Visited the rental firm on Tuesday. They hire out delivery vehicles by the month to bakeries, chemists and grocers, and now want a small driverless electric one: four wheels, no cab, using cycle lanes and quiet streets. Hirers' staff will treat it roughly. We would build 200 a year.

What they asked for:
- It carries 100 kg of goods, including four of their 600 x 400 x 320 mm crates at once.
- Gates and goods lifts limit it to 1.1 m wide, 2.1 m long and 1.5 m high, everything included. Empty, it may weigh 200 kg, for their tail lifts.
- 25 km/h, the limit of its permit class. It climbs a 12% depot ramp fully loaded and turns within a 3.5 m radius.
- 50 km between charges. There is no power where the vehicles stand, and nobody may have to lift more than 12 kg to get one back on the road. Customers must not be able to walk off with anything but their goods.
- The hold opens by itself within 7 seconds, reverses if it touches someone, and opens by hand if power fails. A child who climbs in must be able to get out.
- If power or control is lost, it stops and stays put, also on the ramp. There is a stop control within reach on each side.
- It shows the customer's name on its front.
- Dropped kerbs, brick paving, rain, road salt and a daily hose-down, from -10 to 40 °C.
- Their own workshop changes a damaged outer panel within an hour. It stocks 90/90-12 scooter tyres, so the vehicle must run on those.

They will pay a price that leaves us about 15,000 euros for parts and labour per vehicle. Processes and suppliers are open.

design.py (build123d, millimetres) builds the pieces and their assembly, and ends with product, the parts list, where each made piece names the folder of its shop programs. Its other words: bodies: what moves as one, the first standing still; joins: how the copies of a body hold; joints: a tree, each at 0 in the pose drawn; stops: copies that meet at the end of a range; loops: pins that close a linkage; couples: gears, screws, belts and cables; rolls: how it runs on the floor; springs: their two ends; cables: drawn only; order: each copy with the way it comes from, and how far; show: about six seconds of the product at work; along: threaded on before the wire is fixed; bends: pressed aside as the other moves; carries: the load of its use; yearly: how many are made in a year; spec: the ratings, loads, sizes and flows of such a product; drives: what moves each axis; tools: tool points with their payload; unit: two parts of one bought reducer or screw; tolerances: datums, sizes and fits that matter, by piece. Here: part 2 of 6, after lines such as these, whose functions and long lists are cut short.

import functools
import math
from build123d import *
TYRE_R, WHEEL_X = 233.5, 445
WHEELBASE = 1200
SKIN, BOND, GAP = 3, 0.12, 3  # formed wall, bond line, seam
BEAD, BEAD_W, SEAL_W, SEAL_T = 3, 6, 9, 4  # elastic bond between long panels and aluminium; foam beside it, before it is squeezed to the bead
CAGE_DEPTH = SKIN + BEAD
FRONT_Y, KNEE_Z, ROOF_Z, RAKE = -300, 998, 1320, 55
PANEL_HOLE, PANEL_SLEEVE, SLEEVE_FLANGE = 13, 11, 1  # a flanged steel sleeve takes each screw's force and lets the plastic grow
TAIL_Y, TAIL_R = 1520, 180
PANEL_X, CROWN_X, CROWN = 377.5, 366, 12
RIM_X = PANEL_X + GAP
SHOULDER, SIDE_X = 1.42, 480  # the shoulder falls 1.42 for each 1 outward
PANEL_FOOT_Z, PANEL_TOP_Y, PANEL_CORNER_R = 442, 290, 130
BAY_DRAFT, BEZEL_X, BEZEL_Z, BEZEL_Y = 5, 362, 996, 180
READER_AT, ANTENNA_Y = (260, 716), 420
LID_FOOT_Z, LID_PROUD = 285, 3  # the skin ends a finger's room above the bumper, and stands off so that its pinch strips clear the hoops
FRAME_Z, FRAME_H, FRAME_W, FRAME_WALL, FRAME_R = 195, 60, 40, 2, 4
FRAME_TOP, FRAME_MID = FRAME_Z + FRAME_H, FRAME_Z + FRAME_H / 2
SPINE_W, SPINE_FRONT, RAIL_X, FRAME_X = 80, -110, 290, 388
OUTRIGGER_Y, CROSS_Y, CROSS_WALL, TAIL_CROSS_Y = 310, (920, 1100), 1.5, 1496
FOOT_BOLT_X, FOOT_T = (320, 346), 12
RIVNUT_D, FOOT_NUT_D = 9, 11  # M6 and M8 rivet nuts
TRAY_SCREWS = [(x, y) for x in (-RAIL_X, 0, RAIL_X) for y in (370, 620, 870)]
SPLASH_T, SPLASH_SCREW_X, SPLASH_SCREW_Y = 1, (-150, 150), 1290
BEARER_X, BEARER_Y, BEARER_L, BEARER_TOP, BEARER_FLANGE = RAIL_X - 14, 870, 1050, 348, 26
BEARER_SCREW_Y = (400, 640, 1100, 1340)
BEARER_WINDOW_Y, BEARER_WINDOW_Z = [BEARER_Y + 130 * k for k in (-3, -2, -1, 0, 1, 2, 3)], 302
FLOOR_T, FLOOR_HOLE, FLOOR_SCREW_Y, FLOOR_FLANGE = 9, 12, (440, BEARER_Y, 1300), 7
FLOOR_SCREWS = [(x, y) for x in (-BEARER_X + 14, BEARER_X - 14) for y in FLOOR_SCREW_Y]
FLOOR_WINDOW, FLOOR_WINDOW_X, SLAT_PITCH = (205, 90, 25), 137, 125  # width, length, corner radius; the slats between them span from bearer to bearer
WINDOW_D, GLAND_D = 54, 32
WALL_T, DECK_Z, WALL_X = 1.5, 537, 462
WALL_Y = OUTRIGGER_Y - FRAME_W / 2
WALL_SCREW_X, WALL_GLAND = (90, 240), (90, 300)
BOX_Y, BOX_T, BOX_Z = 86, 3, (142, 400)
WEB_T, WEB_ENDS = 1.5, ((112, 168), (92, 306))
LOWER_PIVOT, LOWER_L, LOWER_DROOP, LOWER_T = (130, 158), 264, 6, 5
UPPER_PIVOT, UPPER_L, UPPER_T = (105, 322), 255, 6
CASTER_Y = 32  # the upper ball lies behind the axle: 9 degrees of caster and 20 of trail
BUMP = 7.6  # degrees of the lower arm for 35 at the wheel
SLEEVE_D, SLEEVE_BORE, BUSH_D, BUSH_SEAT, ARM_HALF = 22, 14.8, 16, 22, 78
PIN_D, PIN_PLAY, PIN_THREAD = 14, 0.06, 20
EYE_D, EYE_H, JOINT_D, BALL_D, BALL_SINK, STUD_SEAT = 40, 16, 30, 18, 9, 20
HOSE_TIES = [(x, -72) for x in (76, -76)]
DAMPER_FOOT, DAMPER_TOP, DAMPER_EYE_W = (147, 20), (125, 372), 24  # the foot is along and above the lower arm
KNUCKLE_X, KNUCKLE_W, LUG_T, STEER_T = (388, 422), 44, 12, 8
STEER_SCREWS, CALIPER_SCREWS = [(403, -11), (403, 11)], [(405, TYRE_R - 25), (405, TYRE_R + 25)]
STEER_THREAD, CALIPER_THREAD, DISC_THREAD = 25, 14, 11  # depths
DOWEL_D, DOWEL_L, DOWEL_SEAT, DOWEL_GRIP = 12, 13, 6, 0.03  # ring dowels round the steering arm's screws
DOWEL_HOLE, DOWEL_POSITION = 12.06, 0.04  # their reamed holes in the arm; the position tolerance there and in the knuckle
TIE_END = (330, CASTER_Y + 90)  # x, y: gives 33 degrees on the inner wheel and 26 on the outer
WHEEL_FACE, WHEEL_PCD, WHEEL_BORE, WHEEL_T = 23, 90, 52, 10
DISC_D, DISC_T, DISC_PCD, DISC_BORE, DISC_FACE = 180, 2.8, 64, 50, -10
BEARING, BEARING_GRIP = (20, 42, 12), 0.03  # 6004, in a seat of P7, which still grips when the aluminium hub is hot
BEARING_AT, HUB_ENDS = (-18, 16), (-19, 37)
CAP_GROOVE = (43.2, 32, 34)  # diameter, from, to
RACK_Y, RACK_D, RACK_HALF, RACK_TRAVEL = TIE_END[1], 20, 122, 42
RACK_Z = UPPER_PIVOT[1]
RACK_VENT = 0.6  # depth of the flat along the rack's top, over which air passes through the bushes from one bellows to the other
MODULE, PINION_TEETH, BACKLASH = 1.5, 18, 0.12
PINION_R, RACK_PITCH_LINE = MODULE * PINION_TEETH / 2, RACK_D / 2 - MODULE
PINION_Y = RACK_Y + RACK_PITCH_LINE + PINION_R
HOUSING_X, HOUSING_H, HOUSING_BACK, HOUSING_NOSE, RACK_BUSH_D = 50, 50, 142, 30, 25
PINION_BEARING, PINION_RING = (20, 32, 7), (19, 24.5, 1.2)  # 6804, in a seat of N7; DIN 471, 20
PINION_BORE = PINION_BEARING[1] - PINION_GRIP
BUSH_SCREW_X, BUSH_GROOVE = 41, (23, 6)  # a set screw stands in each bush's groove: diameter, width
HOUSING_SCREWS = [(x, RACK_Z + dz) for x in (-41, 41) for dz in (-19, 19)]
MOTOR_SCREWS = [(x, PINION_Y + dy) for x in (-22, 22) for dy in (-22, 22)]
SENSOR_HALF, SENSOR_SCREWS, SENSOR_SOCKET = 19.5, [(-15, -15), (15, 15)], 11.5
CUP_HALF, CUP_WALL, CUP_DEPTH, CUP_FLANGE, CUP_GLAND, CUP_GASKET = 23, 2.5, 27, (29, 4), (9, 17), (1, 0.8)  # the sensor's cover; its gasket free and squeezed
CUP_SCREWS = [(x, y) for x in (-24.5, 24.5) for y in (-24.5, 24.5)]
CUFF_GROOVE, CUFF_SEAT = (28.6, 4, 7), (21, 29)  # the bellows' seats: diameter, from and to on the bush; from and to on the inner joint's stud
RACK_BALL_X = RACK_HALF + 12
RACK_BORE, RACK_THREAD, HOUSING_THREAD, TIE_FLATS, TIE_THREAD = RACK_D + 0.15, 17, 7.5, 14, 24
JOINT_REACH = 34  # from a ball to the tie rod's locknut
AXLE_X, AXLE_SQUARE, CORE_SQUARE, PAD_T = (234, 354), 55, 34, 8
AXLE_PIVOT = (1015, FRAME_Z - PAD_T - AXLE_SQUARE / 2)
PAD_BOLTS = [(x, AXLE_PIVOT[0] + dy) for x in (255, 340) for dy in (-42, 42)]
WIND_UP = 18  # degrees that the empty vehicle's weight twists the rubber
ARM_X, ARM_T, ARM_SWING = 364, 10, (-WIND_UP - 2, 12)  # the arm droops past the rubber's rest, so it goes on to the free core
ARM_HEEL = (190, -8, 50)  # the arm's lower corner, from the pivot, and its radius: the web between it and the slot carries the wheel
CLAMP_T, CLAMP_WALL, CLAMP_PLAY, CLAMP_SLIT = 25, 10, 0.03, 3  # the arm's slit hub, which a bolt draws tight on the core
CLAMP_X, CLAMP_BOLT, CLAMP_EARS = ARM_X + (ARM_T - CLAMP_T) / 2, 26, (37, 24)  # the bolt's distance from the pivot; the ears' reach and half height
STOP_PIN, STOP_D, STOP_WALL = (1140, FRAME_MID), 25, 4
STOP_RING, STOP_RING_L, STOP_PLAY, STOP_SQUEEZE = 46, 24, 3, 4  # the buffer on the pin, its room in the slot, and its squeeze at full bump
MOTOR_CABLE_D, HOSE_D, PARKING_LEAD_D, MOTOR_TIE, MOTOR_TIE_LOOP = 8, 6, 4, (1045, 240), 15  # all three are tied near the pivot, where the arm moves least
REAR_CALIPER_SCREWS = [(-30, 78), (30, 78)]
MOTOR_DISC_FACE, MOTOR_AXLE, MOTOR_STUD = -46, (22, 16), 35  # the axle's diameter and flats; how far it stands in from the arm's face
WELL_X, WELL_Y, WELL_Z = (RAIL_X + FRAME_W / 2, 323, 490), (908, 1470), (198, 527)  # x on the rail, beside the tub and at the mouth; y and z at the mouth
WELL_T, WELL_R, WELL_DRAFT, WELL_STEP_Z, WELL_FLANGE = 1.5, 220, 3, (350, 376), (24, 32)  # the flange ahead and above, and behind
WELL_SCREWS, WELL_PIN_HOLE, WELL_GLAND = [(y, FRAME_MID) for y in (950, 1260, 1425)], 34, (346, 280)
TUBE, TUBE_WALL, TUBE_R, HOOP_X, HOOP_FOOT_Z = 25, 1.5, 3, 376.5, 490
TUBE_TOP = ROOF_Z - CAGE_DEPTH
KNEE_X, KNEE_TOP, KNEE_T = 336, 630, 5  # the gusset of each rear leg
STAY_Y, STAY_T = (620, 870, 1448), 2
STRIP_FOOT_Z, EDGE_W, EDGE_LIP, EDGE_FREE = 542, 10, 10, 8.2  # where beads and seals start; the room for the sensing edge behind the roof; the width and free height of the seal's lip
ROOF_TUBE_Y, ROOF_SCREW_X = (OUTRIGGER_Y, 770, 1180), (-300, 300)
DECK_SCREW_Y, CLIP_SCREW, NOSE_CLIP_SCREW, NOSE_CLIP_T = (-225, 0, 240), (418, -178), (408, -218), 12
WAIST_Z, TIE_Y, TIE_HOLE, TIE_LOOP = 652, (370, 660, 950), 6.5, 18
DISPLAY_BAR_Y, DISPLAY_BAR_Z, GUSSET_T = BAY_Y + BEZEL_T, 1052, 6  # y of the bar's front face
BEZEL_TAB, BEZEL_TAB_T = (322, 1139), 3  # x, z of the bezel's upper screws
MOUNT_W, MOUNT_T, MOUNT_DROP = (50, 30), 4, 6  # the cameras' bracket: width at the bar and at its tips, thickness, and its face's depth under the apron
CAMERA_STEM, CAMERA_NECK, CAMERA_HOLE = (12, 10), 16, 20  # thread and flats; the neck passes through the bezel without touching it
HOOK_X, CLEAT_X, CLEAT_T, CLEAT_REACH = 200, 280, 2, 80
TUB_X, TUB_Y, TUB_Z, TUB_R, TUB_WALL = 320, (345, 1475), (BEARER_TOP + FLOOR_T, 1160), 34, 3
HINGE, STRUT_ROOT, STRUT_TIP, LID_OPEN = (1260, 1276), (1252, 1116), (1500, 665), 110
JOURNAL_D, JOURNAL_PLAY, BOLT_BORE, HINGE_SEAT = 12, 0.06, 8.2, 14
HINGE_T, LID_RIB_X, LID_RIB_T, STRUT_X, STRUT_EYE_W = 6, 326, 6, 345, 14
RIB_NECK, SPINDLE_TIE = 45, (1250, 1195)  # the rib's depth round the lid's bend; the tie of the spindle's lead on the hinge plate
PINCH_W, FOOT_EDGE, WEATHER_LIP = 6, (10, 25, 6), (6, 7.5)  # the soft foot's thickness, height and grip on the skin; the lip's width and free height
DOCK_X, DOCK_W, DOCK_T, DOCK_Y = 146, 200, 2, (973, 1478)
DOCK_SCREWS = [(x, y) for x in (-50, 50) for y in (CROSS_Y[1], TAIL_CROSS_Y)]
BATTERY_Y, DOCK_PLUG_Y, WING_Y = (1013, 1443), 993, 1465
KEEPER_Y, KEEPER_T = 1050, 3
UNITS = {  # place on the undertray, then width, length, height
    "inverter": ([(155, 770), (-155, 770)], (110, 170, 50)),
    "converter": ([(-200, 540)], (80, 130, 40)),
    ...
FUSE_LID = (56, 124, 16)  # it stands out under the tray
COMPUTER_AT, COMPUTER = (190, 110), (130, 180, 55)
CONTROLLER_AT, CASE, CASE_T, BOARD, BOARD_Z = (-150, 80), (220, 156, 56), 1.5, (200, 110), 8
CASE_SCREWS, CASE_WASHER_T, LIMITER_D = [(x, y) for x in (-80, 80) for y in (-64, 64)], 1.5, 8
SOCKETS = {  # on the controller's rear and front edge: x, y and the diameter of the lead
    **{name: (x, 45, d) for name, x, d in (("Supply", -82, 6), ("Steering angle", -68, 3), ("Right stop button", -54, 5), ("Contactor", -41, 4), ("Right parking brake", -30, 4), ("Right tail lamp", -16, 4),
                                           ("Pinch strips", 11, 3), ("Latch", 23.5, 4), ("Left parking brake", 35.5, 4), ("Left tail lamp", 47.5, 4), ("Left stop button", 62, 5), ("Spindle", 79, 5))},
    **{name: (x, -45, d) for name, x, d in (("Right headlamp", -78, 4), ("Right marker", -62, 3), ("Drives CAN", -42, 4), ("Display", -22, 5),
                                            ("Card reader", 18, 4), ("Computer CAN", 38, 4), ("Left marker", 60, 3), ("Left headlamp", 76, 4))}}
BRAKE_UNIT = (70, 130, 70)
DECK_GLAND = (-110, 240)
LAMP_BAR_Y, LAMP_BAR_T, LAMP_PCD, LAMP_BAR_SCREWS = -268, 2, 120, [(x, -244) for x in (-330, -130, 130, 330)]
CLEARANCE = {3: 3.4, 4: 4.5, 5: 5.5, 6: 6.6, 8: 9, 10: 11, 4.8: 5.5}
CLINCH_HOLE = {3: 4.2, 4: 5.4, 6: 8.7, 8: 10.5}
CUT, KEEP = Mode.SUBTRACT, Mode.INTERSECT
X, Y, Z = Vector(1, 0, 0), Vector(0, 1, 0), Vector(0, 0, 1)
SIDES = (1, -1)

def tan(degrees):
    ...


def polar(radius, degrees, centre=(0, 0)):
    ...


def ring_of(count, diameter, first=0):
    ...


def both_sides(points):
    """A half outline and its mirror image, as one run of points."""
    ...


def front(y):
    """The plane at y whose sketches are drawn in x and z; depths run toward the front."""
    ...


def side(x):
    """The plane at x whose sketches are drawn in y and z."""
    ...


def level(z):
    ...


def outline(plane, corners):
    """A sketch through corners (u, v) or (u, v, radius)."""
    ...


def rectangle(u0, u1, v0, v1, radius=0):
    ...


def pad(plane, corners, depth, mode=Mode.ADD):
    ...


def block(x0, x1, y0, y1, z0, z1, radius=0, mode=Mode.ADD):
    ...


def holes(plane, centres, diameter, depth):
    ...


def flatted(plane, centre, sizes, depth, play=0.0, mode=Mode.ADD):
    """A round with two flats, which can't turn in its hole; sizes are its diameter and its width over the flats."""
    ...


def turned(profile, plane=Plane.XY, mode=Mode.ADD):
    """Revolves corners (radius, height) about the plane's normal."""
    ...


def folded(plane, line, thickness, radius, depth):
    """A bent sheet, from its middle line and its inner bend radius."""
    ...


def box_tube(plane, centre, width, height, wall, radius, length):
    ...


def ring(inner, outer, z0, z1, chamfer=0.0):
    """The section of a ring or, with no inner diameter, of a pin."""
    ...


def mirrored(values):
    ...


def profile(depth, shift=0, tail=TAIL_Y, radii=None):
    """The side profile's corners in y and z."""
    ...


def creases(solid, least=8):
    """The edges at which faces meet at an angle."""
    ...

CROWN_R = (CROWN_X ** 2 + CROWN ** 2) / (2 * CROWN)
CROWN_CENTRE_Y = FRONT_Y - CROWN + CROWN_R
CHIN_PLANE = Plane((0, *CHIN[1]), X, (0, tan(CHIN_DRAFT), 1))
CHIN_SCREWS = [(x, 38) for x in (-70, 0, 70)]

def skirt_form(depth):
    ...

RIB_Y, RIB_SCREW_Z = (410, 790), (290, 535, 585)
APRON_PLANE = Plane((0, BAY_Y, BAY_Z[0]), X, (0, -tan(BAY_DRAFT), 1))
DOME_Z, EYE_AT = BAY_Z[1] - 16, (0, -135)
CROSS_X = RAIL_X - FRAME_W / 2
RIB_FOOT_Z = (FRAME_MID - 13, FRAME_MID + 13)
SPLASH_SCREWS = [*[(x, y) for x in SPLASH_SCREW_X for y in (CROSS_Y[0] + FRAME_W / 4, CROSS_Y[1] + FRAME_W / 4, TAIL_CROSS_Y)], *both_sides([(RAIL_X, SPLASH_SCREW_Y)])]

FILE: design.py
def make_shear_web():
    """Joins both bulkheads to the spine, and takes the wheels' fore-and-aft load from the pivots in its own plane."""
    x = SPINE_W / 2 + WEB_T / 2
    knees = [(x, FRAME_Z + 9), (x, FRAME_TOP - 9)]
    with BuildPart() as web:
        folded(front(BOX_Y), [WEB_ENDS[0], *knees, WEB_ENDS[1]], WEB_T, 2, 2 * BOX_Y)
        for (x0, z0), (x1, z1) in zip(knees, WEB_ENDS):
            leg = Plane(((x0 + x1) / 2, 0, (z0 + z1) / 2), Y, (z0 - z1, 0, x1 - x0))
            holes(leg.offset(-WEB_T), both_sides([(38, 0)]), 44, 2 * WEB_T)
    return web.part


def make_damper_tower():
    x, z = DAMPER_TOP
    with BuildPart() as plate:
        pad(front(BOX_T), both_sides([(30, FRAME_TOP), (30, z - 16, 30), (x + 16, z - 16, 12), (x + 16, z + 8, 12), (x - 25, BOX_Z[1])]), BOX_T)
        holes(front(BOX_T), both_sides([DAMPER_TOP]), 8.3, BOX_T)
    return plate.part


def ears(length):
    """Where the two screws of a boxed unit of that length go."""
    return [(0, -length / 2 - 8), (0, length / 2 + 8)]


BRAKE_SCREWS = [(y, x + 45) for x, y in ears(BRAKE_UNIT[1])]


def make_box_plate():
    """Closes the suspension box above and below."""
    with BuildPart() as plate:
        block(-95, 95, -BOX_Y - BOX_T - 5, BOX_Y + BOX_T + 5, 0, BOX_T, 6)
        holes(level(0), BRAKE_SCREWS, CLINCH_HOLE[4], BOX_T)
        for y in (-48, 48):
            block(-52, 52, y - 25, y + 25, 0, BOX_T, 15, CUT)
        holes(level(0), HOSE_TIES, TIE_HOLE, BOX_T)
    return plate.part


NOSE_BRACKET_PLANE = CHIN_PLANE.offset(SKIN)


def make_nose_bracket():
    end = NOSE_BRACKET_PLANE.to_local_coords(Vector(0, -BOX_Y - BOX_T, 0) + Z * 146).Y - 0.1
    with BuildPart() as plate:
        pad(level(0), [(-88, 20, 10), (88, 20, 10), (88, end), (-88, end)], BOX_T)
        holes(level(0), CHIN_SCREWS, CLINCH_HOLE[6], BOX_T)
        pad(level(0), rectangle(-63, 63, 58, 150, 20), BOX_T, CUT)
    return plate.part


def make_axle_pad():
    with BuildPart() as plate:
        block(AXLE_X[0], AXLE_X[1] - 2, -58, 58, 0, PAD_T, 6)
        block(RAIL_X + FRAME_W / 2 + 8, AXLE_X[1] + 12, -24, 24, 0, PAD_T, 12, CUT)
        holes(level(0), [(x, y - AXLE_PIVOT[0]) for x, y in PAD_BOLTS], CLEARANCE[8], PAD_T)
    return plate.part


STOP_L = ARM_X + (ARM_T + STOP_RING_L) / 2 - CROSS_X


def make_stop_pin():
    with BuildPart() as pin:
        turned(ring(STOP_D - 2 * STOP_WALL, STOP_D, 0, STOP_L))
    return pin.part


UNIT_SCREWS = [(x + dx, y + dy) for spots, size in UNITS.values() for x, y in spots for dx, dy in ears(size[1])]


def make_undertray():
    (x, y), width, length = UNITS["fuse box"][0][0], FUSE_LID[0] + 5, FUSE_LID[1] + 1
    with BuildPart() as tray:
        block(-RAIL_X - 18, RAIL_X + 18, WALL_Y + 4, CROSS_Y[0] - 1, -WALL_T, 0, 10)
        block(x - width / 2, x + width / 2, y - length / 2, y + length / 2, -WALL_T, 0, 6, CUT)
        holes(level(0), TRAY_SCREWS, CLEARANCE[6], -WALL_T)
        holes(level(0), UNIT_SCREWS, CLINCH_HOLE[4], -WALL_T)
        holes(level(0), [(x, y) for x in (-155, 155) for y in (345, 885)], 8, -WALL_T)  # drains
    return tray.part


def make_splash_tray():
    """Closes the battery bay from below."""
    narrow, wide, step = AXLE_X[0] - 3, RAIL_X + 12, AXLE_PIVOT[0] + 64
    with BuildPart() as tray:
        pad(level(0), both_sides([(narrow, CROSS_Y[0], 6), (narrow, step, 4), (wide, step, 6), (wide, TAIL_CROSS_Y + 12, 10)]), -SPLASH_T)
        holes(level(0), SPLASH_SCREWS, CLEARANCE[6], -SPLASH_T)
        holes(level(0), [(0, y) for y in (1060, 1455)], 8, -SPLASH_T)  # drains
    return tray.part


COMPUTER_SCREWS = [(COMPUTER_AT[0] + x, COMPUTER_AT[1] + y) for x, y in ears(COMPUTER[1])]
DECK_NUTS = [*COMPUTER_SCREWS, *[(CONTROLLER_AT[0] + x, CONTROLLER_AT[1] + y) for x, y in CASE_SCREWS], *LAMP_BAR_SCREWS]
DECK_SCREWS = [(s * HOOP_X, y) for s in SIDES for y in DECK_SCREW_Y]
CLEATS = [Pos(0, CROWN_CENTRE_Y, DECK_Z - WALL_T) * Rot(0, 0, s * math.degrees(math.asin(CLEAT_X / CROWN_R))) * Pos(0, SKIN + BOND - CROWN_R) for s in SIDES]
COVER_NUTS = [*[tuple((cleat * Pos(0, CLEAT_REACH)).position)[:2] for cleat in CLEATS], *both_sides([NOSE_CLIP_SCREW])[::-1]]


def make_deck():
    """The wall behind the front wheels, folded forward over them to carry the electronics."""
    y, z = WALL_Y - WALL_T / 2, DECK_Z - WALL_T / 2
    with BuildPart() as deck:
        folded(side(-WALL_X), [(y, FRAME_Z), (y, z), (-262, z)], WALL_T, 2, 2 * WALL_X)
        for s in SIDES:
            pad(level(z - 5), [(s * 380, -270), (s * 440, -200), (s * WALL_X, -100), (s * 480, -100), (s * 480, -270)], 10, CUT)
            pad(front(y + 5), [(s * 385, FRAME_Z - 4), (s * 480, FRAME_Z + 72), (s * 480, FRAME_Z - 4)], 10, CUT)
        pad(front(y + 5), rectangle(-SPINE_W / 2 - 1, SPINE_W / 2 + 1, FRAME_Z - 10, FRAME_TOP + 1, 3), 10, CUT)
        holes(front(y + 5), [(x, FRAME_MID) for x in mirrored(WALL_SCREW_X)], CLEARANCE[6], 10)
        holes(front(y + 5), both_sides([WALL_GLAND]), GLAND_D, 10)
        holes(level(z - 5), [DECK_GLAND], GLAND_D, 10)
        holes(level(z - 5), DECK_SCREWS, CLEARANCE[6], 10)
        holes(level(z - 5), both_sides([CLIP_SCREW]), CLEARANCE[4.8], 10)
        holes(level(z - 5), COVER_NUTS, CLINCH_HOLE[6], 10)
        holes(level(z - 5), DECK_NUTS, CLINCH_HOLE[4], 10)
    return deck.part


def make_floor_bearer():
    with BuildPart() as bearer:
        folded(front(BEARER_L / 2), [(BEARER_FLANGE, FRAME_TOP + 1), (0, FRAME_TOP + 1), (0, BEARER_TOP - 1), (-BEARER_FLANGE, BEARER_TOP - 1)], 2, 2, BEARER_L)
        holes(side(-5), [(y - BEARER_Y, BEARER_WINDOW_Z) for y in BEARER_WINDOW_Y], WINDOW_D, 10)
        holes(level(FRAME_TOP), [(RAIL_X - BEARER_X, y - BEARER_Y) for y in BEARER_SCREW_Y], CLEARANCE[6], 5)
        holes(level(BEARER_TOP), [(x - BEARER_X, y - BEARER_Y) for x, y in FLOOR_SCREWS if x > 0], CLINCH_HOLE[6], -5)
    return bearer.part


FLOOR_Y = (TUB_Y[0], TUB_Y[1] - 20)
FLOOR_WINDOWS = both_sides([(FLOOR_WINDOW_X, KEEPER_Y + s * (80 + SLAT_PITCH * k)) for s, count in ((-1, 5), (1, 3)) for k in range(count)])


def make_floor():
    with BuildPart() as floor:
        block(-300, 300, *FLOOR_Y, 0, FLOOR_T, 20)
        holes(level(0), FLOOR_SCREWS, FLOOR_HOLE, FLOOR_T)
        with BuildSketch():
            with Locations(*FLOOR_WINDOWS):
                RectangleRounded(*FLOOR_WINDOW)
        extrude(amount=FLOOR_T, mode=CUT)
    return floor.part


def make_battery_keeper():
    """Under the floor, it keeps the battery's front end from jumping off its plug."""
    with BuildPart() as keeper:
        block(-60, 60, -25, 25, -KEEPER_T, 0, 10)
    return keeper.part


RIB_OFFSET = 16


def make_side_rib():
    """Stands on the rail and carries skirt and side panel."""
    inner, outer = RAIL_X + FRAME_W / 2, SIDE_X - SKIN
    with BuildPart() as rib:
        folded(level(FRAME_Z + 5), [(inner + 1, 11), (inner + 1, -RIB_OFFSET), (outer - 1, -RIB_OFFSET), (outer - 1, 13)], 2, 2, 405)
        pad(front(20), [(300, 250), (326, 250, 6), (330, 345, 20), (440, 605), (440, 620), (300, 620)], 60, CUT)
        pad(front(20), [(388, 190), (462, 276, 6), (490, 276), (490, 190)], 60, CUT)
        holes(front(0), [(400, 320)], 80, 30)
        holes(front(0), [(425, 440)], 56, 30)
        holes(side(inner), [(0, z) for z in RIB_FOOT_Z], CLEARANCE[6], 3)
        holes(side(outer), [(0, z) for z in RIB_SCREW_Z], CLINCH_HOLE[6], -3)
    return rib.part


def make_dock():
    half = DOCK_W / 2 - DOCK_T / 2
    with BuildPart() as dock:
        folded(front(DOCK_Y[1]), [(-half, 35), (-half, DOCK_T / 2), (half, DOCK_T / 2), (half, 35)], DOCK_T, 2, DOCK_Y[1] - DOCK_Y[0])
        pad(level(0), [(-75, DOCK_Y[1]), (75, DOCK_Y[1]), (75, TAIL_CROSS_Y + 12, 8), (-75, TAIL_CROSS_Y + 12, 8)], DOCK_T)
        holes(level(0), DOCK_SCREWS, CLEARANCE[6], DOCK_T)
        holes(level(0), [(x, DOCK_PLUG_Y) for x in (-45, 45)], CLINCH_HOLE[4], DOCK_T)
        holes(level(0), [(0, WING_Y)], CLINCH_HOLE[6], DOCK_T)
        for y in (1140, 1290):
            block(-62, 62, y, y + 125, 0, DOCK_T, 20, CUT)
    return dock.part


# ---------------------------------------------------------------- front suspension
LOWER_PLACE = Pos(LOWER_PIVOT[0], 0, LOWER_PIVOT[1]) * Rot(0, LOWER_DROOP, 0)
UPPER_PLACE = Pos(UPPER_PIVOT[0], 0, UPPER_PIVOT[1])
LOWER_BALL = (LOWER_PLACE * Pos(LOWER_L, 0, LOWER_T / 2 - BALL_SINK)).position
UPPER_BALL = (UPPER_PLACE * Pos(UPPER_L, CASTER_Y, 0)).position
DAMPER_EYE = (LOWER_PLACE * Pos(DAMPER_FOOT[0], 0, DAMPER_FOOT[1])).position
DAMPER_HEAD = Vector(DAMPER_TOP[0], 0, DAMPER_TOP[1])
DAMPER_L = (DAMPER_HEAD - DAMPER_EYE).length
DAMPER_STROKE = [(DAMPER_HEAD - (LOWER_PLACE * Rot(0, a, 0) * Pos(DAMPER_FOOT[0], 0, DAMPER_FOOT[1])).position).length - DAMPER_L for a in (-BUMP, BUMP)]
SLEEVE_L = 2 * BOX_Y - 2.4
LUG_Z, STEER_Z = LOWER_BALL.Z + STUD_SEAT, UPPER_BALL.Z - STUD_SEAT


def make_lower_arm():
    """A tapered channel; x runs out from the pivot."""
    root, tip, start, end = ARM_HALF - LOWER_T, 25, SLEEVE_D / 2, LOWER_L + EYE_D / 2 + 5
    with BuildPart() as arm:
        pad(level(-LOWER_T / 2), [(start, -root), (LOWER_L - 8, -tip), (end, -tip + 3, 18), (end, tip - 3, 18), (LOWER_L - 8, tip), (start, root)], LOWER_T)
        for s in SIDES:
            a, b = Vector(start, s * root), Vector(LOWER_L - 8, s * tip)
            along = (b - a).normalized()
            section = Plane(a + along * 14, Z.cross(along) * s, along * s)
            folded(section, [(-1, 0), (8.5, 0), (8.5, -20)], LOWER_T, 6, s * ((b - a).length - 24))
        holes(level(-5), [(LOWER_L, 0)], EYE_D + 0.2, 10)
        pad(level(-5), [(34, -46, 12), (112, -30, 12), (112, 30, 12), (34, 46, 12)], 10, CUT)
    return arm.part


def make_upper_arm():
    start, crotch = SLEEVE_D / 2, 0.7 * CASTER_Y
    with BuildPart() as arm:
        pad(level(-UPPER_T / 2), [(start, -ARM_HALF), (UPPER_L + 27, CASTER_Y - 19, 22), (UPPER_L + 27, CASTER_Y + 26, 22), (start, ARM_HALF),
                                  (start, 52), (185, crotch + 14, 13), (185, crotch - 14, 13), (start, -52)], UPPER_T)
        holes(level(-5), [(UPPER_L, CASTER_Y)], EYE_D + 0.2, 10)
    return arm.part


def make_pivot_sleeve():
    with BuildPart() as sleeve:
        turned(ring(SLEEVE_BORE, SLEEVE_D, -SLEEVE_L / 2, SLEEVE_L / 2))
        for s in SIDES:
            holes(level(s * SLEEVE_L / 2), [(0, 0)], BUSH_D, -s * BUSH_SEAT)
    return sleeve.part


def make_pivot_pin():
    with BuildPart() as pin:
        turned(ring(0, PIN_D - PIN_PLAY, -BOX_Y, BOX_Y, 0.8))
        for s in SIDES:
            holes(level(s * BOX_Y), [(0, 0)], 8, -s * PIN_THREAD)
    return pin.part


def make_joint_eye():
    with BuildPart() as eye:
        turned([(JOINT_D / 2, -EYE_H + 0.5), (JOINT_D / 2 + 0.5, -EYE_H), (EYE_D / 2, -EYE_H), (EYE_D / 2, 0), (JOINT_D / 2, 0)])
    return eye.part


def make_damper_lug():
    u, v = DAMPER_FOOT
    with BuildPart() as lug:
        pad(front(LOWER_T), [(u - 20, LOWER_T / 2), (u + 24, LOWER_T / 2), (u + 10, v + 12, 11), (u - 11, v + 12, 11)], LOWER_T)
        holes(front(LOWER_T), [DAMPER_FOOT], 8.3, LOWER_T)
    return lug.part


def knuckle_outline():
    (inner, outer), web, top = KNUCKLE_X, LOWER_BALL.X + 14, STEER_Z - STEER_T
    tip = LOWER_BALL.X - 15
    return [(tip, LUG_Z, 3), (outer, LUG_Z, 8), (outer, top, 3), (inner, top, 3), (inner, 190, 6), (web, 178, 7), (web, LUG_Z + LUG_T, 4.5), (tip, LUG_Z + LUG_T, 3)]


def make_knuckle():
    with BuildPart() as knuckle:
        pad(front(KNUCKLE_W / 2), knuckle_outline(), KNUCKLE_W)
        holes(side(KNUCKLE_X[0]), [(0, TYRE_R)], BEARING[0], KNUCKLE_X[1] - KNUCKLE_X[0])
        holes(level(LUG_Z), [(LOWER_BALL.X, 0)], 10.1, LUG_T)
        holes(level(STEER_Z - STEER_T), STEER_SCREWS, 8, -STEER_THREAD)
        holes(level(STEER_Z - STEER_T), STEER_SCREWS, DOWEL_D - DOWEL_GRIP, -DOWEL_SEAT)
        for s in SIDES:
            holes(front(s * KNUCKLE_W / 2), CALIPER_SCREWS, 6, s * CALIPER_THREAD)
    return knuckle.part


def make_steering_arm():
    """Carries the upper ball and the tie rod's, on two ring dowels; turned over for the other side."""
    (x, y), half = TIE_END, KNUCKLE_W / 2 + 3
    with BuildPart() as arm:
        pad(level(-STEER_T / 2), [(UPPER_BALL.X - 18, CASTER_Y - 16, 20), (KNUCKLE_X[0] - 8, -half, 14), (KNUCKLE_X[1] - 6, -half, 6), (KNUCKLE_X[1] - 6, half, 6),
                                  (UPPER_BALL.X + 18, CASTER_Y + 26, 30), (x + 11, y + 15, 12), (x - 17, y + 15, 12)], STEER_T)
        holes(level(-5), [(UPPER_BALL.X, CASTER_Y), TIE_END], 10.2, 10)
        holes(level(-5), STEER_SCREWS, DOWEL_HOLE, 10)
    return arm.part


STUB = (KNUCKLE_X[0] - WHEEL_X - 24, KNUCKLE_X[0] - WHEEL_X + 4, KNUCKLE_X[1] - WHEEL_X, BEARING_AT[0], BEARING_AT[1] + BEARING[2] - 1, BEARING_AT[1] + BEARING[2] + 21)


def stub_profile():
    """Radius and length of the stub axle: thread, shank, collar, journal, thread."""
    a, b, c, d, e, f = STUB
    r = BEARING[0] / 2 - 0.005
    return [(7, a), (8, a + 1), (8, b), (r - 0.5, b), (r, b + 0.5), (r, c), (13.5, c), (13.5, d), (r, d), (r, e - 0.5), (r - 0.5, e), (8, e), (8, f - 1), (7, f)]


STUB_RELIEF = (13.7, 3)


def make_stub_axle():
    with BuildPart() as axle:
        turned([(0, STUB[0]), *stub_profile(), (0, STUB[-1])])
        turned(ring(STUB_RELIEF[0], 17, STUB[1] - STUB_RELIEF[1], STUB[1]), mode=CUT)
        turned(ring(STUB_RELIEF[0], 17, STUB[4], STUB[4] + STUB_RELIEF[1]), mode=CUT)
    return axle.part


HUB_WAIST, HUB_FLANGES = 36, (76, 110, WHEEL_FACE - 15)


def hub_profile():
    (a, b), (disc, wheel, step) = HUB_ENDS, HUB_FLANGES
    r, pilot = DISC_BORE / 2, WHEEL_BORE / 2
    return [(r - 0.5, a), (r, a + 0.5), (r, DISC_FACE), (disc / 2, DISC_FACE), (disc / 2, step), (wheel / 2 - 1, step), (wheel / 2, step + 1),
            (wheel / 2, WHEEL_FACE - 1), (wheel / 2 - 1, WHEEL_FACE), (pilot, WHEEL_FACE), (pilot, b - 1), (pilot - 1, b)]


def hub_bore():
    (a, b), r, low, high = HUB_ENDS, (BEARING[1] - BEARING_GRIP) / 2, BEARING_AT[0] + BEARING[2], BEARING_AT[1]
    return [(r + 0.5, a), (r, a + 0.5), (r, low), (HUB_WAIST / 2, low), (HUB_WAIST / 2, high), (r, high), (r, b - 0.5), (r + 0.5, b)]


DISC_HOLES, WHEEL_HOLES = ring_of(6, DISC_PCD, 30), ring_of(3, WHEEL_PCD)


def make_hub():
    with BuildPart() as hub:
        turned(hub_profile() + hub_bore()[::-1])
        turned(ring(0, *CAP_GROOVE), mode=CUT)
        holes(level(DISC_FACE), DISC_HOLES, 5, DISC_THREAD)
        holes(level(WHEEL_FACE), WHEEL_HOLES, 10, -15)
    return hub.part


SPACER = (20.2, 26, BEARING_AT[1] - BEARING_AT[0] - BEARING[2])


def make_bearing_spacer():
    with BuildPart() as spacer:
        turned(ring(SPACER[0], SPACER[1], 0, SPACER[2]))
    return spacer.part


def make_brake_disc(stock=0.0):
    """Stock is what each face has before it is ground."""
    with BuildPart() as disc:
        turned(ring(DISC_BORE + 0.3, DISC_D, -DISC_T - stock, stock))
        for spots, diameter in ((DISC_HOLES, CLEARANCE[5]), (ring_of(6, 106), 24), (ring_of(12, 148) + ring_of(12, 164, 15), 6)):
            holes(level(stock), spots, diameter, -DISC_T - 2 * stock)
    return disc.part


# ---------------------------------------------------------------- steering
HOUSING_FRONT, HOUSING_Z = BOX_Y + BOX_T, (RACK_Z - HOUSING_H / 2, RACK_Z + HOUSING_H / 2)


def housing_outline():
    rear = PINION_Y + HOUSING_NOSE
    return [(HOUSING_X, HOUSING_FRONT, 2), (HOUSING_X, HOUSING_BACK, 2), (HOUSING_NOSE, HOUSING_BACK, 5.5), (HOUSING_NOSE, rear, 6),
            (-HOUSING_NOSE, rear, 6), (-HOUSING_NOSE, HOUSING_BACK, 5.5), (-HOUSING_X, HOUSING_BACK, 2), (-HOUSING_X, HOUSING_FRONT, 2)]


def make_rack_housing():
    with BuildPart() as housing:
        pad(level(HOUSING_Z[0]), housing_outline(), HOUSING_H)
        holes(side(-HOUSING_X), [(RACK_Y, RACK_Z)], RACK_BUSH_D, 2 * HOUSING_X)
        holes(level(HOUSING_Z[0]), [(0, PINION_Y)], PINION_BORE, HOUSING_H)
        holes(front(HOUSING_FRONT), HOUSING_SCREWS, CLEARANCE[6], HOUSING_FRONT - HOUSING_BACK)
        holes(level(HOUSING_Z[1]), MOTOR_SCREWS, 5, -HOUSING_THREAD)
        holes(level(HOUSING_Z[0]), [(x, PINION_Y + y) for x, y in SENSOR_SCREWS + CUP_SCREWS], 3, HOUSING_THREAD)
        holes(front(HOUSING_BACK), both_sides([(BUSH_SCREW_X, RACK_Z)]), 5, HOUSING_BACK - RACK_Y)
    return housing.part


RACK_BUSH = (-26, RACK_HALF - RACK_TRAVEL - HOUSING_X)  # from and to, along the rack from the housing's end
BUSH_GROOVE_AT = BUSH_SCREW_X - HOUSING_X - BUSH_GROOVE[1] / 2


def rack_bush_profile():
    r, (a, b) = RACK_BUSH_D / 2 + 0.03, RACK_BUSH
    return [(r - 0.6, a), (r, a + 1), (r, 0), (15, 0), (15, 10), (14, 10), (14, b - 0.5), (13.5, b)]

def make_rack_bush():
    """Guides the rack, seats the bellows and stops the inner joint."""
    with BuildPart() as bush:
        turned([(RACK_BORE / 2, RACK_BUSH[0]), *rack_bush_profile(), (RACK_BORE / 2, RACK_BUSH[1])])
        turned(ring(BUSH_GROOVE[0], RACK_BUSH_D + 1, BUSH_GROOVE_AT, BUSH_GROOVE_AT + BUSH_GROOVE[1]), mode=CUT)
        turned(ring(CUFF_GROOVE[0], 32, *CUFF_GROOVE[1:]), mode=CUT)
    return bush.part


RACK_GAPS, ROOT_RADIUS = 23, 0.5  # the radius of the hob's tips


def make_rack():
    pitch = math.pi * MODULE
    with BuildPart() as rack:
        turned(ring(0, RACK_D, -RACK_HALF, RACK_HALF, 0.8), Plane.YZ)
        with BuildSketch(level(-RACK_D / 2)) as gaps:
            with GridLocations(pitch, 0, RACK_GAPS, 1):
                half = pitch / 4 + BACKLASH / 2
                Polygon(*[(s * (half + h * tan(20)), RACK_PITCH_LINE + h) for s, h in ((1, -1.25 * MODULE), (1, 3), (-1, 3), (-1, -1.25 * MODULE))], align=None)
            fillet(gaps.vertices().group_by(Axis.Y)[0], ROOT_RADIUS)
        extrude(gaps.sketch, amount=RACK_D, dir=Z, mode=CUT)
        block(-RACK_HALF, RACK_HALF, -RACK_D / 2, RACK_D / 2, RACK_D / 2 - RACK_VENT, RACK_D / 2, mode=CUT)
        for s in SIDES:
            holes(side(s * RACK_HALF), [(0, 0)], 10, -s * RACK_THREAD)
    return rack.part


PINION_Z, PINION_HUB, MOTOR_SHAFT, KEY_W = (-21, 11, 23), 21, 12, 4  # foot, end of the teeth and top, from the rack's axis
KEYWAY, SET_SCREW_Z, TEETH_FOOT = 7.8, PINION_Z[2] - 6, -10
HOLDER_D, HOLDER_BORE, HOLDER_L = MOTOR_SHAFT - 0.06, 6.1, 6
HOLDER_COLLAR = (14, 1.2)  # diameter and height: it seats on the pinion's foot and holds the magnet 1.2 over the sensor
PINION_SEAT = TEETH_FOOT - 1 - PINION_BEARING[2]
RING_GROOVE = (PINION_SEAT - 1.3, PINION_SEAT)


def pinion_journal(stock=0.0):
    """20 g6: the bearing slides on as its outer ring is pressed into the housing, and lies between shoulder and circlip."""
    r, foot = PINION_BEARING[0] / 2 - 0.005 + stock, PINION_Z[0]
    return [(r - 0.3, foot), (r, foot + 0.3), (r, TEETH_FOOT - 1), (11.3, TEETH_FOOT - 1), (11.3, TEETH_FOOT)]


def make_pinion():
    base, tip, root = PINION_R * math.cos(math.radians(20)), PINION_R + MODULE, PINION_R - 1.25 * MODULE

    def half_tooth(r):
        pressure = math.acos(base / r)
        return 90 / PINION_TEETH + math.degrees(tan(20) - math.radians(20) - math.tan(pressure) + pressure)

    flank = [base + (tip - base) * share for share in (0, 0.1, 0.3, 0.6, 1)]
    with BuildPart() as pinion:
        with BuildSketch(level(TEETH_FOOT)) as teeth:
            with BuildLine():
                for k in range(PINION_TEETH):
                    at, step, foot = 360 * k / PINION_TEETH, 360 / PINION_TEETH, half_tooth(base)
                    for s in SIDES:
                        Line(polar(root, at + s * foot), polar(base, at + s * foot))
                        Spline(*[polar(r, at + s * half_tooth(r)) for r in flank])
                    ThreePointArc(polar(tip, at - half_tooth(tip)), polar(tip, at), polar(tip, at + half_tooth(tip)))
                    ThreePointArc(polar(root, at + foot), polar(root, at + step / 2), polar(root, at + step - foot))
            make_face()
            fillet([v for v in teeth.vertices() if math.hypot(v.X, v.Y) < root + 0.01], ROOT_RADIUS)
        extrude(amount=PINION_Z[1] - TEETH_FOOT, dir=Z)
        turned([(0, PINION_Z[0]), *pinion_journal(), (0, TEETH_FOOT)])
        turned(ring(PINION_RING[0], PINION_RING[1], *RING_GROOVE), mode=CUT)
        turned(ring(0, PINION_HUB, *PINION_Z[1:]))
        holes(level(PINION_Z[0]), [(0, 0)], MOTOR_SHAFT, PINION_Z[2] - PINION_Z[0])
        block(0, KEYWAY, -KEY_W / 2, KEY_W / 2, PINION_Z[0], PINION_Z[2], mode=CUT)  # keyway, DIN 6885
        holes(front(0), [(0, SET_SCREW_Z)], 4, -PINION_HUB)
    return pinion.part


def make_magnet_holder():
    """Keeps the pinion's steel away from the sensor's magnet."""
    with BuildPart() as holder:
        turned(ring(HOLDER_BORE, HOLDER_D, 0, HOLDER_L))
        chamfer(holder.faces().sort_by(Axis.Z)[-1].outer_wire().edges(), 0.3)
        turned(ring(HOLDER_BORE, HOLDER_COLLAR[0], -HOLDER_COLLAR[1], 0))
    return holder.part


RACK_BALL, TIE_BALL = Vector(RACK_BALL_X, RACK_Y, RACK_Z), Vector(*TIE_END, RACK_Z)
TIE_L = (TIE_BALL - RACK_BALL).length
TIE_ROD = (JOINT_REACH + 5, TIE_L - JOINT_REACH - 5)


def make_tie_rod():
    with BuildPart() as rod:
        pad(level(TIE_ROD[0]), ring_of(6, TIE_FLATS / math.cos(math.pi / 6)), TIE_ROD[1] - TIE_ROD[0])
        for end, s in zip(TIE_ROD, SIDES):
            holes(level(end), [(0, 0)], 10, s * TIE_THREAD)
    return rod.part


def square(half, radius):
    return rectangle(-half, half, -half, half, radius)


def make_sensor_board():
    """Reads the magnet on the pinion; its socket hangs underneath."""
    with BuildPart() as board:
        pad(level(0), square(SENSOR_HALF, 4.5), 1.6)
        holes(level(0), SENSOR_SCREWS, 3.2, 1.6)
    return board.part


def make_sensor_cover():
    """Seals the sensor, its plug and the pinion's bore from the road."""
    with BuildPart() as cover:
        pad(level(0), square(CUP_FLANGE[0], 5), -CUP_FLANGE[1])
        pad(level(0), square(CUP_HALF, 8), -CUP_DEPTH)
        pad(level(0), square(CUP_HALF - CUP_WALL, 8 - CUP_WALL), CUP_WALL - CUP_DEPTH, CUT)
        holes(level(0), CUP_SCREWS, CLEARANCE[3], -CUP_FLANGE[1])
        holes(front(CUP_HALF), [(0, -CUP_GLAND[1])], CUP_GLAND[0], CUP_WALL)
    return cover.part


def make_sensor_gasket():
    with BuildPart() as gasket:
        pad(level(0), square(CUP_FLANGE[0], 5), CUP_GASKET[0])
        pad(level(0), square(CUP_HALF - CUP_WALL, 8 - CUP_WALL), CUP_GASKET[0], CUT)
        holes(level(0), CUP_SCREWS, CLEARANCE[3], CUP_GASKET[0])
    return gasket.part


# ---------------------------------------------------------------- rear axle
def core_outline(play=0.0, turn=0):
    return [(*p, 4 + play) for p in ring_of(4, (CORE_SQUARE + 2 * play) * math.sqrt(2), turn)]


def clamp_outline():
    (reach, half), (back, top, _, bottom) = CLAMP_EARS, core_outline(CLAMP_WALL)
    root = half - top[1]
    return [back, top, (root, half, 6.5), (-reach, half, 3), (-reach, -half, 3), (root, -half, 6.5), bottom]


def clamp_bore():
    """Its corners are tighter than the core's, so that only the flats bear."""
    return [(x, y, 3.5) for x, y, _ in core_outline(CLAMP_PLAY)]


def make_arm_clamp():
    """Slit through one corner, so that its bolt draws all four flats on to the core. The arm is welded round its back."""
    reach, half = CLAMP_EARS
    with BuildPart() as clamp:
        pad(level(0), clamp_outline(), CLAMP_T)
        pad(level(0), clamp_bore(), CLAMP_T, CUT)
        block(-reach, 0, -CLAMP_SLIT / 2, CLAMP_SLIT / 2, 0, CLAMP_T, mode=CUT)
        holes(front(half), [(-CLAMP_BOLT, CLAMP_T / 2)], CLEARANCE[10], 2 * half)
    return clamp.part


def make_trailing_arm():
    """x runs rearward from the pivot, y up. The slot clears the stop pin's buffer, which only its ends meet."""
    wheel = (WHEELBASE - AXLE_PIVOT[0], TYRE_R - AXLE_PIVOT[1])
    pin = Vector(*STOP_PIN) - Vector(*AXLE_PIVOT)
    angle = math.degrees(math.atan2(pin.Y, pin.X))
    bump, droop = ARM_SWING[1] - math.degrees((STOP_PLAY + STOP_SQUEEZE) / pin.length), ARM_SWING[0] + math.degrees(STOP_PLAY / pin.length)
    low, high = [(*polar(40, WIND_UP - s * 81), 2) for s in SIDES]
    with BuildPart() as arm:
        pad(level(0), [low, ARM_HEEL, (wheel[0] + 30, wheel[1] - 22, 24), (wheel[0] + 43, wheel[1] + 91, 12), (wheel[0] - 43, wheel[1] + 91, 12),
                       (72, 146, 40), high], ARM_T)
        pad(level(0), core_outline(CLAMP_WALL + 0.1, WIND_UP), ARM_T, CUT)
        with BuildSketch():
            SlotArc(Edge.make_circle(pin.length, start_angle=angle - bump, end_angle=angle - droop), STOP_RING + 2 * STOP_PLAY)
        extrude(amount=ARM_T, mode=CUT)
        flatted(level(0), wheel, MOTOR_AXLE, ARM_T, 0.15, CUT)
        holes(level(0), [(wheel[0] + u, wheel[1] + v) for u, v in REAR_CALIPER_SCREWS], CLEARANCE[8], ARM_T)
        holes(level(0), [(wheel[0], wheel[1] + 48)], 40, ARM_T)
        holes(level(0), [(62, 40)], 46, ARM_T)
    return arm.part


WELL_FRONT = Plane((WELL_GLAND[0], WELL_Y[0] + (WELL_X[2] - WELL_GLAND[0]) * tan(WELL_DRAFT), WELL_GLAND[1]), Z, (tan(WELL_DRAFT), 1, 0))


@functools.cache
def well_form(depth):
    """The wheel's side of the liner: a well that steps in under the tub, and a flange that follows the skirt."""
    (rail, tub, mouth), (y0, y1), (low, high) = WELL_X, WELL_Y, WELL_STEP_Z
    wall, top, radius = WELL_T - depth, WELL_Z[1] + depth, WELL_R + depth
    with BuildPart() as well:
        pad(side(rail - 10), [(y0 - depth, 190), (y1 + depth, 190), (y1 + depth, top, radius), (y0 - depth, top, radius)], mouth - rail + 30)
        draft([face for face in well.faces() if face.center().Z > 200 and abs(face.normal_at().X) < 0.5], side(mouth), -WELL_DRAFT)
        pad(front(1600), [(rail + wall, 150), (rail + wall, low - wall / 4, 30 + depth), (tub + wall, high - wall / 4, 30 - depth), (tub + wall, 600), (200, 600), (200, 150)], 800, CUT)
        fillet([e for e in creases(well.part) if e.center().X < tub + 10 and e.center().Z > 200], 12 + depth)
    with BuildPart() as form:
        block(RIM_X, mouth + 20, y0 - 50, y1 + 40, 190, WELL_Z[1] + 50)
        add(skirt_form(SKIN + BOND + depth), mode=CUT)
        add(well.part)
        fillet([e for e in creases(form.part) if RIM_X < e.center().X < mouth + 10 and y0 - 10 < e.center().Y < y1 + 10 and 191 < e.center().Z < top + 10], 7 - depth)
    return form.part


@functools.cache
def make_left_arch_liner():
    """Keeps the tyre's spray from the electrics and the battery bay; screwed to the rail and bonded to the skirt."""
    (y0, y1), (z0, z1), (flange, tail) = WELL_Y, WELL_Z, WELL_FLANGE
    with BuildPart() as liner:
        add(well_form(WELL_T))
        add(well_form(0), mode=CUT)
        block(0, 600, y0 - flange, y1 + tail, z0, z1 + flange, mode=KEEP)
        for spots, diameter in ((WELL_SCREWS, PANEL_HOLE), ([MOTOR_TIE], RIVNUT_D), ([STOP_PIN], WELL_PIN_HOLE)):
            holes(side(WELL_X[0]), spots, diameter, WELL_T)
        holes(WELL_FRONT.offset(1), [(0, 0)], GLAND_D, -WELL_T - 2)
    return liner.part


def make_right_arch_liner():
    with BuildPart() as liner:
        mirror(make_left_arch_liner(), Plane.YZ)
    return liner.part


# ---------------------------------------------------------------- cage, roof, hold and lid
HOOP_DEPTH = CAGE_DEPTH + TUBE / 2
HOOP_IN = HOOP_X - TUBE / 2
FOOT_TOP = FRAME_TOP + FOOT_T


def cage_tube(plane, length):
    box_tube(plane, (0, 0), TUBE, TUBE, TUBE_WALL, TUBE_R, length)


def hoop_line():
    """Corners of the hoop's middle line: y, z and bend radius."""
    first, *bends, last = profile(HOOP_DEPTH)
    return [(first[0], HOOP_FOOT_Z), *bends, (last[0], FOOT_TOP)]


def make_hoop():
    line = hoop_line()
    with BuildPart() as hoop:
        with BuildLine(Plane.YZ) as path:
            FilletPolyline(*[corner[:2] for corner in line], radius=[corner[2] for corner in line[1:-1]])
        with BuildSketch(Plane((0, *line[0]))):
            RectangleRounded(TUBE, TUBE, TUBE_R)
            RectangleRounded(TUBE - 2 * TUBE_WALL, TUBE - 2 * TUBE_WALL, TUBE_R - TUBE_WALL, mode=CUT)
        sweep(path=path.wire())
    return hoop.part


POST_L = TUBE_TOP - TUBE - FOOT_TOP
BELT_TUBE_Y = (FRONT_Y + HOOP_DEPTH + TUBE / 2, OUTRIGGER_Y - TUBE / 2)


def make_post():
    with BuildPart() as post:
        cage_tube(level(0), POST_L)
        holes(side(0), [(0, 40)], 5, TUBE)  # vent
    return post.part


def make_belt_tube():
    with BuildPart() as tube:
        cage_tube(front(BELT_TUBE_Y[1]), BELT_TUBE_Y[1] - BELT_TUBE_Y[0])
        holes(level(0), [(0, y) for y in DECK_SCREW_Y], RIVNUT_D, -TUBE)
    return tube.part


WAIST_Y = (OUTRIGGER_Y + TUBE / 2, TAIL_Y - HOOP_DEPTH - TUBE / 2)


def make_waist_tube():
    """Braces the cage and carries the cables to the rear."""
    with BuildPart() as tube:
        cage_tube(front(WAIST_Y[1]), WAIST_Y[1] - WAIST_Y[0])
        holes(level(0), [(0, y) for y in TIE_Y], TIE_HOLE, TUBE)
    return tube.part


def make_display_gusset():
    y, z = DISPLAY_BAR_Y, DISPLAY_BAR_Z - TUBE / 2 - 5
    with BuildPart() as gusset:
        pad(side(0), [(y - 5, z, 4), (y + TUBE + 5, z, 4), (y + 68, 1250), (y - 5, 1250)], GUSSET_T)
        pad(side(0), profile(CAGE_DEPTH + TUBE), GUSSET_T, KEEP)
    return gusset.part


def make_bezel_tab():
    x, z = BEZEL_TAB
    with BuildPart() as tab:
        pad(front(BEZEL_TAB_T / 2), [(x - 14, z - 14, 8), (HOOP_IN, z - 18), (HOOP_IN, z + 14), (x - 14, z + 14, 8)], BEZEL_TAB_T)
        holes(front(BEZEL_TAB_T / 2), [BEZEL_TAB], CLINCH_HOLE[6], BEZEL_TAB_T)
    return tab.part


MOUNT_Y = DISPLAY_BAR_Y + TUBE
DOME_SEAT, EYE_SEAT = Plane((0, MOUNT_Y, DOME_Z), X, -Y), Plane(APRON_PLANE.from_local_coords((*EYE_AT, -MOUNT_DROP)), -X, APRON_PLANE.z_dir)


def make_camera_bracket():
    """Welded behind the display's bar, it carries both forward cameras; flats in its holes fix their headings."""
    (root, tip), end = [width / 2 for width in MOUNT_W], 16
    top, nose = [seat.from_local_coords((0, end, -MOUNT_T / 2)) for seat in (DOME_SEAT, EYE_SEAT)]
    with BuildPart() as bracket:
        folded(side(-root), [(nose.Y, nose.Z), (top.Y, nose.Z + (top.Y - nose.Y) * tan(BAY_DRAFT)), (top.Y, top.Z)], MOUNT_T, 5, 2 * root)
        for seat, taper in ((DOME_SEAT, 70), (EYE_SEAT, 130)):
            for s in SIDES:
                pad(seat, [(s * tip, end), (s * root, end), (s * root, -taper)], -MOUNT_T, CUT)
            flatted(seat, (0, 0), CAMERA_STEM, -MOUNT_T, 0.1, CUT)
    return bracket.part


def make_cross_tube():
    """Three carry the roof, and one the display."""
    with BuildPart() as tube:
        cage_tube(side(-HOOP_IN), 2 * HOOP_IN)
        holes(level(0), [(x, 0) for x in ROOF_SCREW_X], RIVNUT_D, TUBE)
    return tube.part


def make_cage_foot():
    with BuildPart() as foot:
        block(FOOT_BOLT_X[0] - 13, HOOP_X + TUBE / 2 - 1, -FRAME_W / 2, FRAME_W / 2, 0, FOOT_T, 2)
        holes(level(0), [(x, 0) for x in FOOT_BOLT_X], CLEARANCE[8], FOOT_T)
    return foot.part


def make_leg_gusset():
    """Braces a rear leg across the vehicle, and stiffens its foot past the bolt."""
    with BuildPart() as gusset:
        pad(front(KNEE_T / 2), [(KNEE_X, FOOT_TOP), (HOOP_IN, FOOT_TOP), (HOOP_IN, KNEE_TOP), (HOOP_IN - 6, KNEE_TOP), (KNEE_X, FOOT_TOP + 90, 200)], KNEE_T)
    return gusset.part


def make_tub_stay():
    """Backs the tub's wall from the waist tube."""
    x, z = TUB_X + 1 + STAY_T / 2, WAIST_Z + TUBE / 2 + STAY_T / 2
    with BuildPart() as stay:
        folded(front(15), [(HOOP_X + 8, z), (x, z), (x, z + 30)], STAY_T, 2, 30)
    return stay.part


def make_hinge_plate():
    (y, z), top = STRUT_ROOT, TUBE_TOP - 8
    with BuildPart() as plate:
        pad(side(0), [(HINGE[0] - 45, top, 4), (y - 16, z - 15, 12), (y + 16, z - 15, 12), (HINGE[0] + 45, top, 4)], HINGE_T)
        holes(side(0), [HINGE, STRUT_ROOT], BOLT_BORE, HINGE_T)
        holes(side(0), [SPINDLE_TIE], TIE_HOLE, HINGE_T)
    return plate.part


def swell(plane, corners, height, depth, slope=30, mode=Mode.ADD):
    """A formed boss or recess with sloping walls; corners is its foot as u0, u1, v0, v1, radius."""
    u0, u1, v0, v1, radius = corners
    run, back = abs(height) / tan(slope), depth * tan(slope / 2) * math.copysign(1, height)
    rows = [(0, back), (height, back + run)]
    loft([outline(plane.offset(h - depth), rectangle(u0 + d, u1 - d, v0 + d, v1 - d, radius - d)) for h, d in rows], ruled=True, mode=mode)


def blend(form, axis, foot, height, depth, radius=20):
    """Rounds the foot and the crest of swells."""
    for place, sign in ((foot, 1), (foot + height, -1)):
        edges = [e for e in creases(form.part) if abs(e.center().X) < 300]
        fillet(ShapeList(edges).filter_by_position(axis, place - 0.01, place + 0.01), radius + sign * math.copysign(depth, height))


ROOF_SCREWS = [(x, y) for x in ROOF_SCREW_X for y in ROOF_TUBE_Y]
ROOF_Y = (PANEL_TOP_Y + GAP + 0.5, TAIL_Y - TAIL_R - EDGE_W)
EDGE_Y = (ROOF_Y[1] - EDGE_LIP, ROOF_Y[1] + EDGE_W + EDGE_LIP)


@functools.cache
def roof_form(depth):
    with BuildPart() as form:
        block(-420, 420, 250, 1400, ROOF_Z - 40, ROOF_Z - depth)
        for x in (-195, -65, 65, 195):
            swell(level(ROOF_Z), (x - 35, x + 35, 520, 1130, 30), 5, depth, 20)
        blend(form, Axis.Z, ROOF_Z - depth, 5, depth)
    return form.part


def make_roof():
    with BuildPart() as roof:
        add(roof_form(0))
        add(roof_form(SKIN), mode=CUT)
        block(-PANEL_X, PANEL_X, *ROOF_Y, ROOF_Z - SKIN, ROOF_Z + 20, mode=KEEP)
        holes(level(ROOF_Z), ROOF_SCREWS, PANEL_HOLE, -SKIN)
        holes(level(ROOF_Z), [(0, ANTENNA_Y)], 16.5, -SKIN)
    return roof.part


def make_roof_gasket():
    """Beds the roof on a cross tube; the first reaches under the front panel and seals that seam."""
    with BuildPart() as gasket:
        block(-HOOP_IN - TUBE_R, HOOP_IN + TUBE_R, PANEL_TOP_Y - 9 - OUTRIGGER_Y, 11, 0, SEAL_T)
        holes(level(0), [(x, 0) for x in ROOF_SCREW_X], PANEL_SLEEVE + 0.5, SEAL_T)
    return gasket.part


def make_strip(width, thickness, y0, y1, foot=FOOT_TOP, seat=CAGE_DEPTH):
    """A bead, seal or sensing strip that follows the side profile from y0 to y1; its inner face lies at the depth seat."""
    with BuildPart() as strip:
        pad(side(-width / 2), profile(seat - thickness), width)
        pad(side(-width / 2), profile(seat), width, CUT)
        block(-width, width, y0, y1, foot, ROOF_Z + LID_PROUD, mode=KEEP)
        block(-width, width, FRONT_Y, 0, 0, STRIP_FOOT_Z, mode=CUT)
    return strip.part


EDGE_LEADS = [(x, ROOF_Y[1] + 4) for x in (-305, -250)]
FOOT_EDGE_TOP = LID_FOOT_Z + FOOT_EDGE[2]


def make_roof_seal():
    """Closes the seam under the lid's top edge; its lip is drawn free."""
    (y0, y1), under, top = EDGE_Y, ROOF_Z - SKIN, TUBE_TOP + EDGE_FREE
    with BuildPart() as seal:
        pad(side(-PANEL_X), [(y0, TUBE_TOP), (y1, TUBE_TOP), (y1, top), (y1 - EDGE_LIP, top, 2), (y1 - EDGE_LIP, under), (y0, under)], 2 * PANEL_X)
        holes(level(TUBE_TOP), EDGE_LEADS, SOCKETS["Pinch strips"][2], BEAD)
    return seal.part


def make_roof_edge():
    """A sensing edge behind the roof, clear of the shut lid and of the seal's lip."""
    y0, y1 = ROOF_Y[1], ROOF_Y[1] + EDGE_W - 2
    with BuildPart() as edge:
        pad(side(-PANEL_X), [(y0, ROOF_Z - SKIN), (y1, ROOF_Z - SKIN), (y1, ROOF_Z + 2, 3), (y0, ROOF_Z + 2, 1.5)], 2 * PANEL_X)
    return edge.part
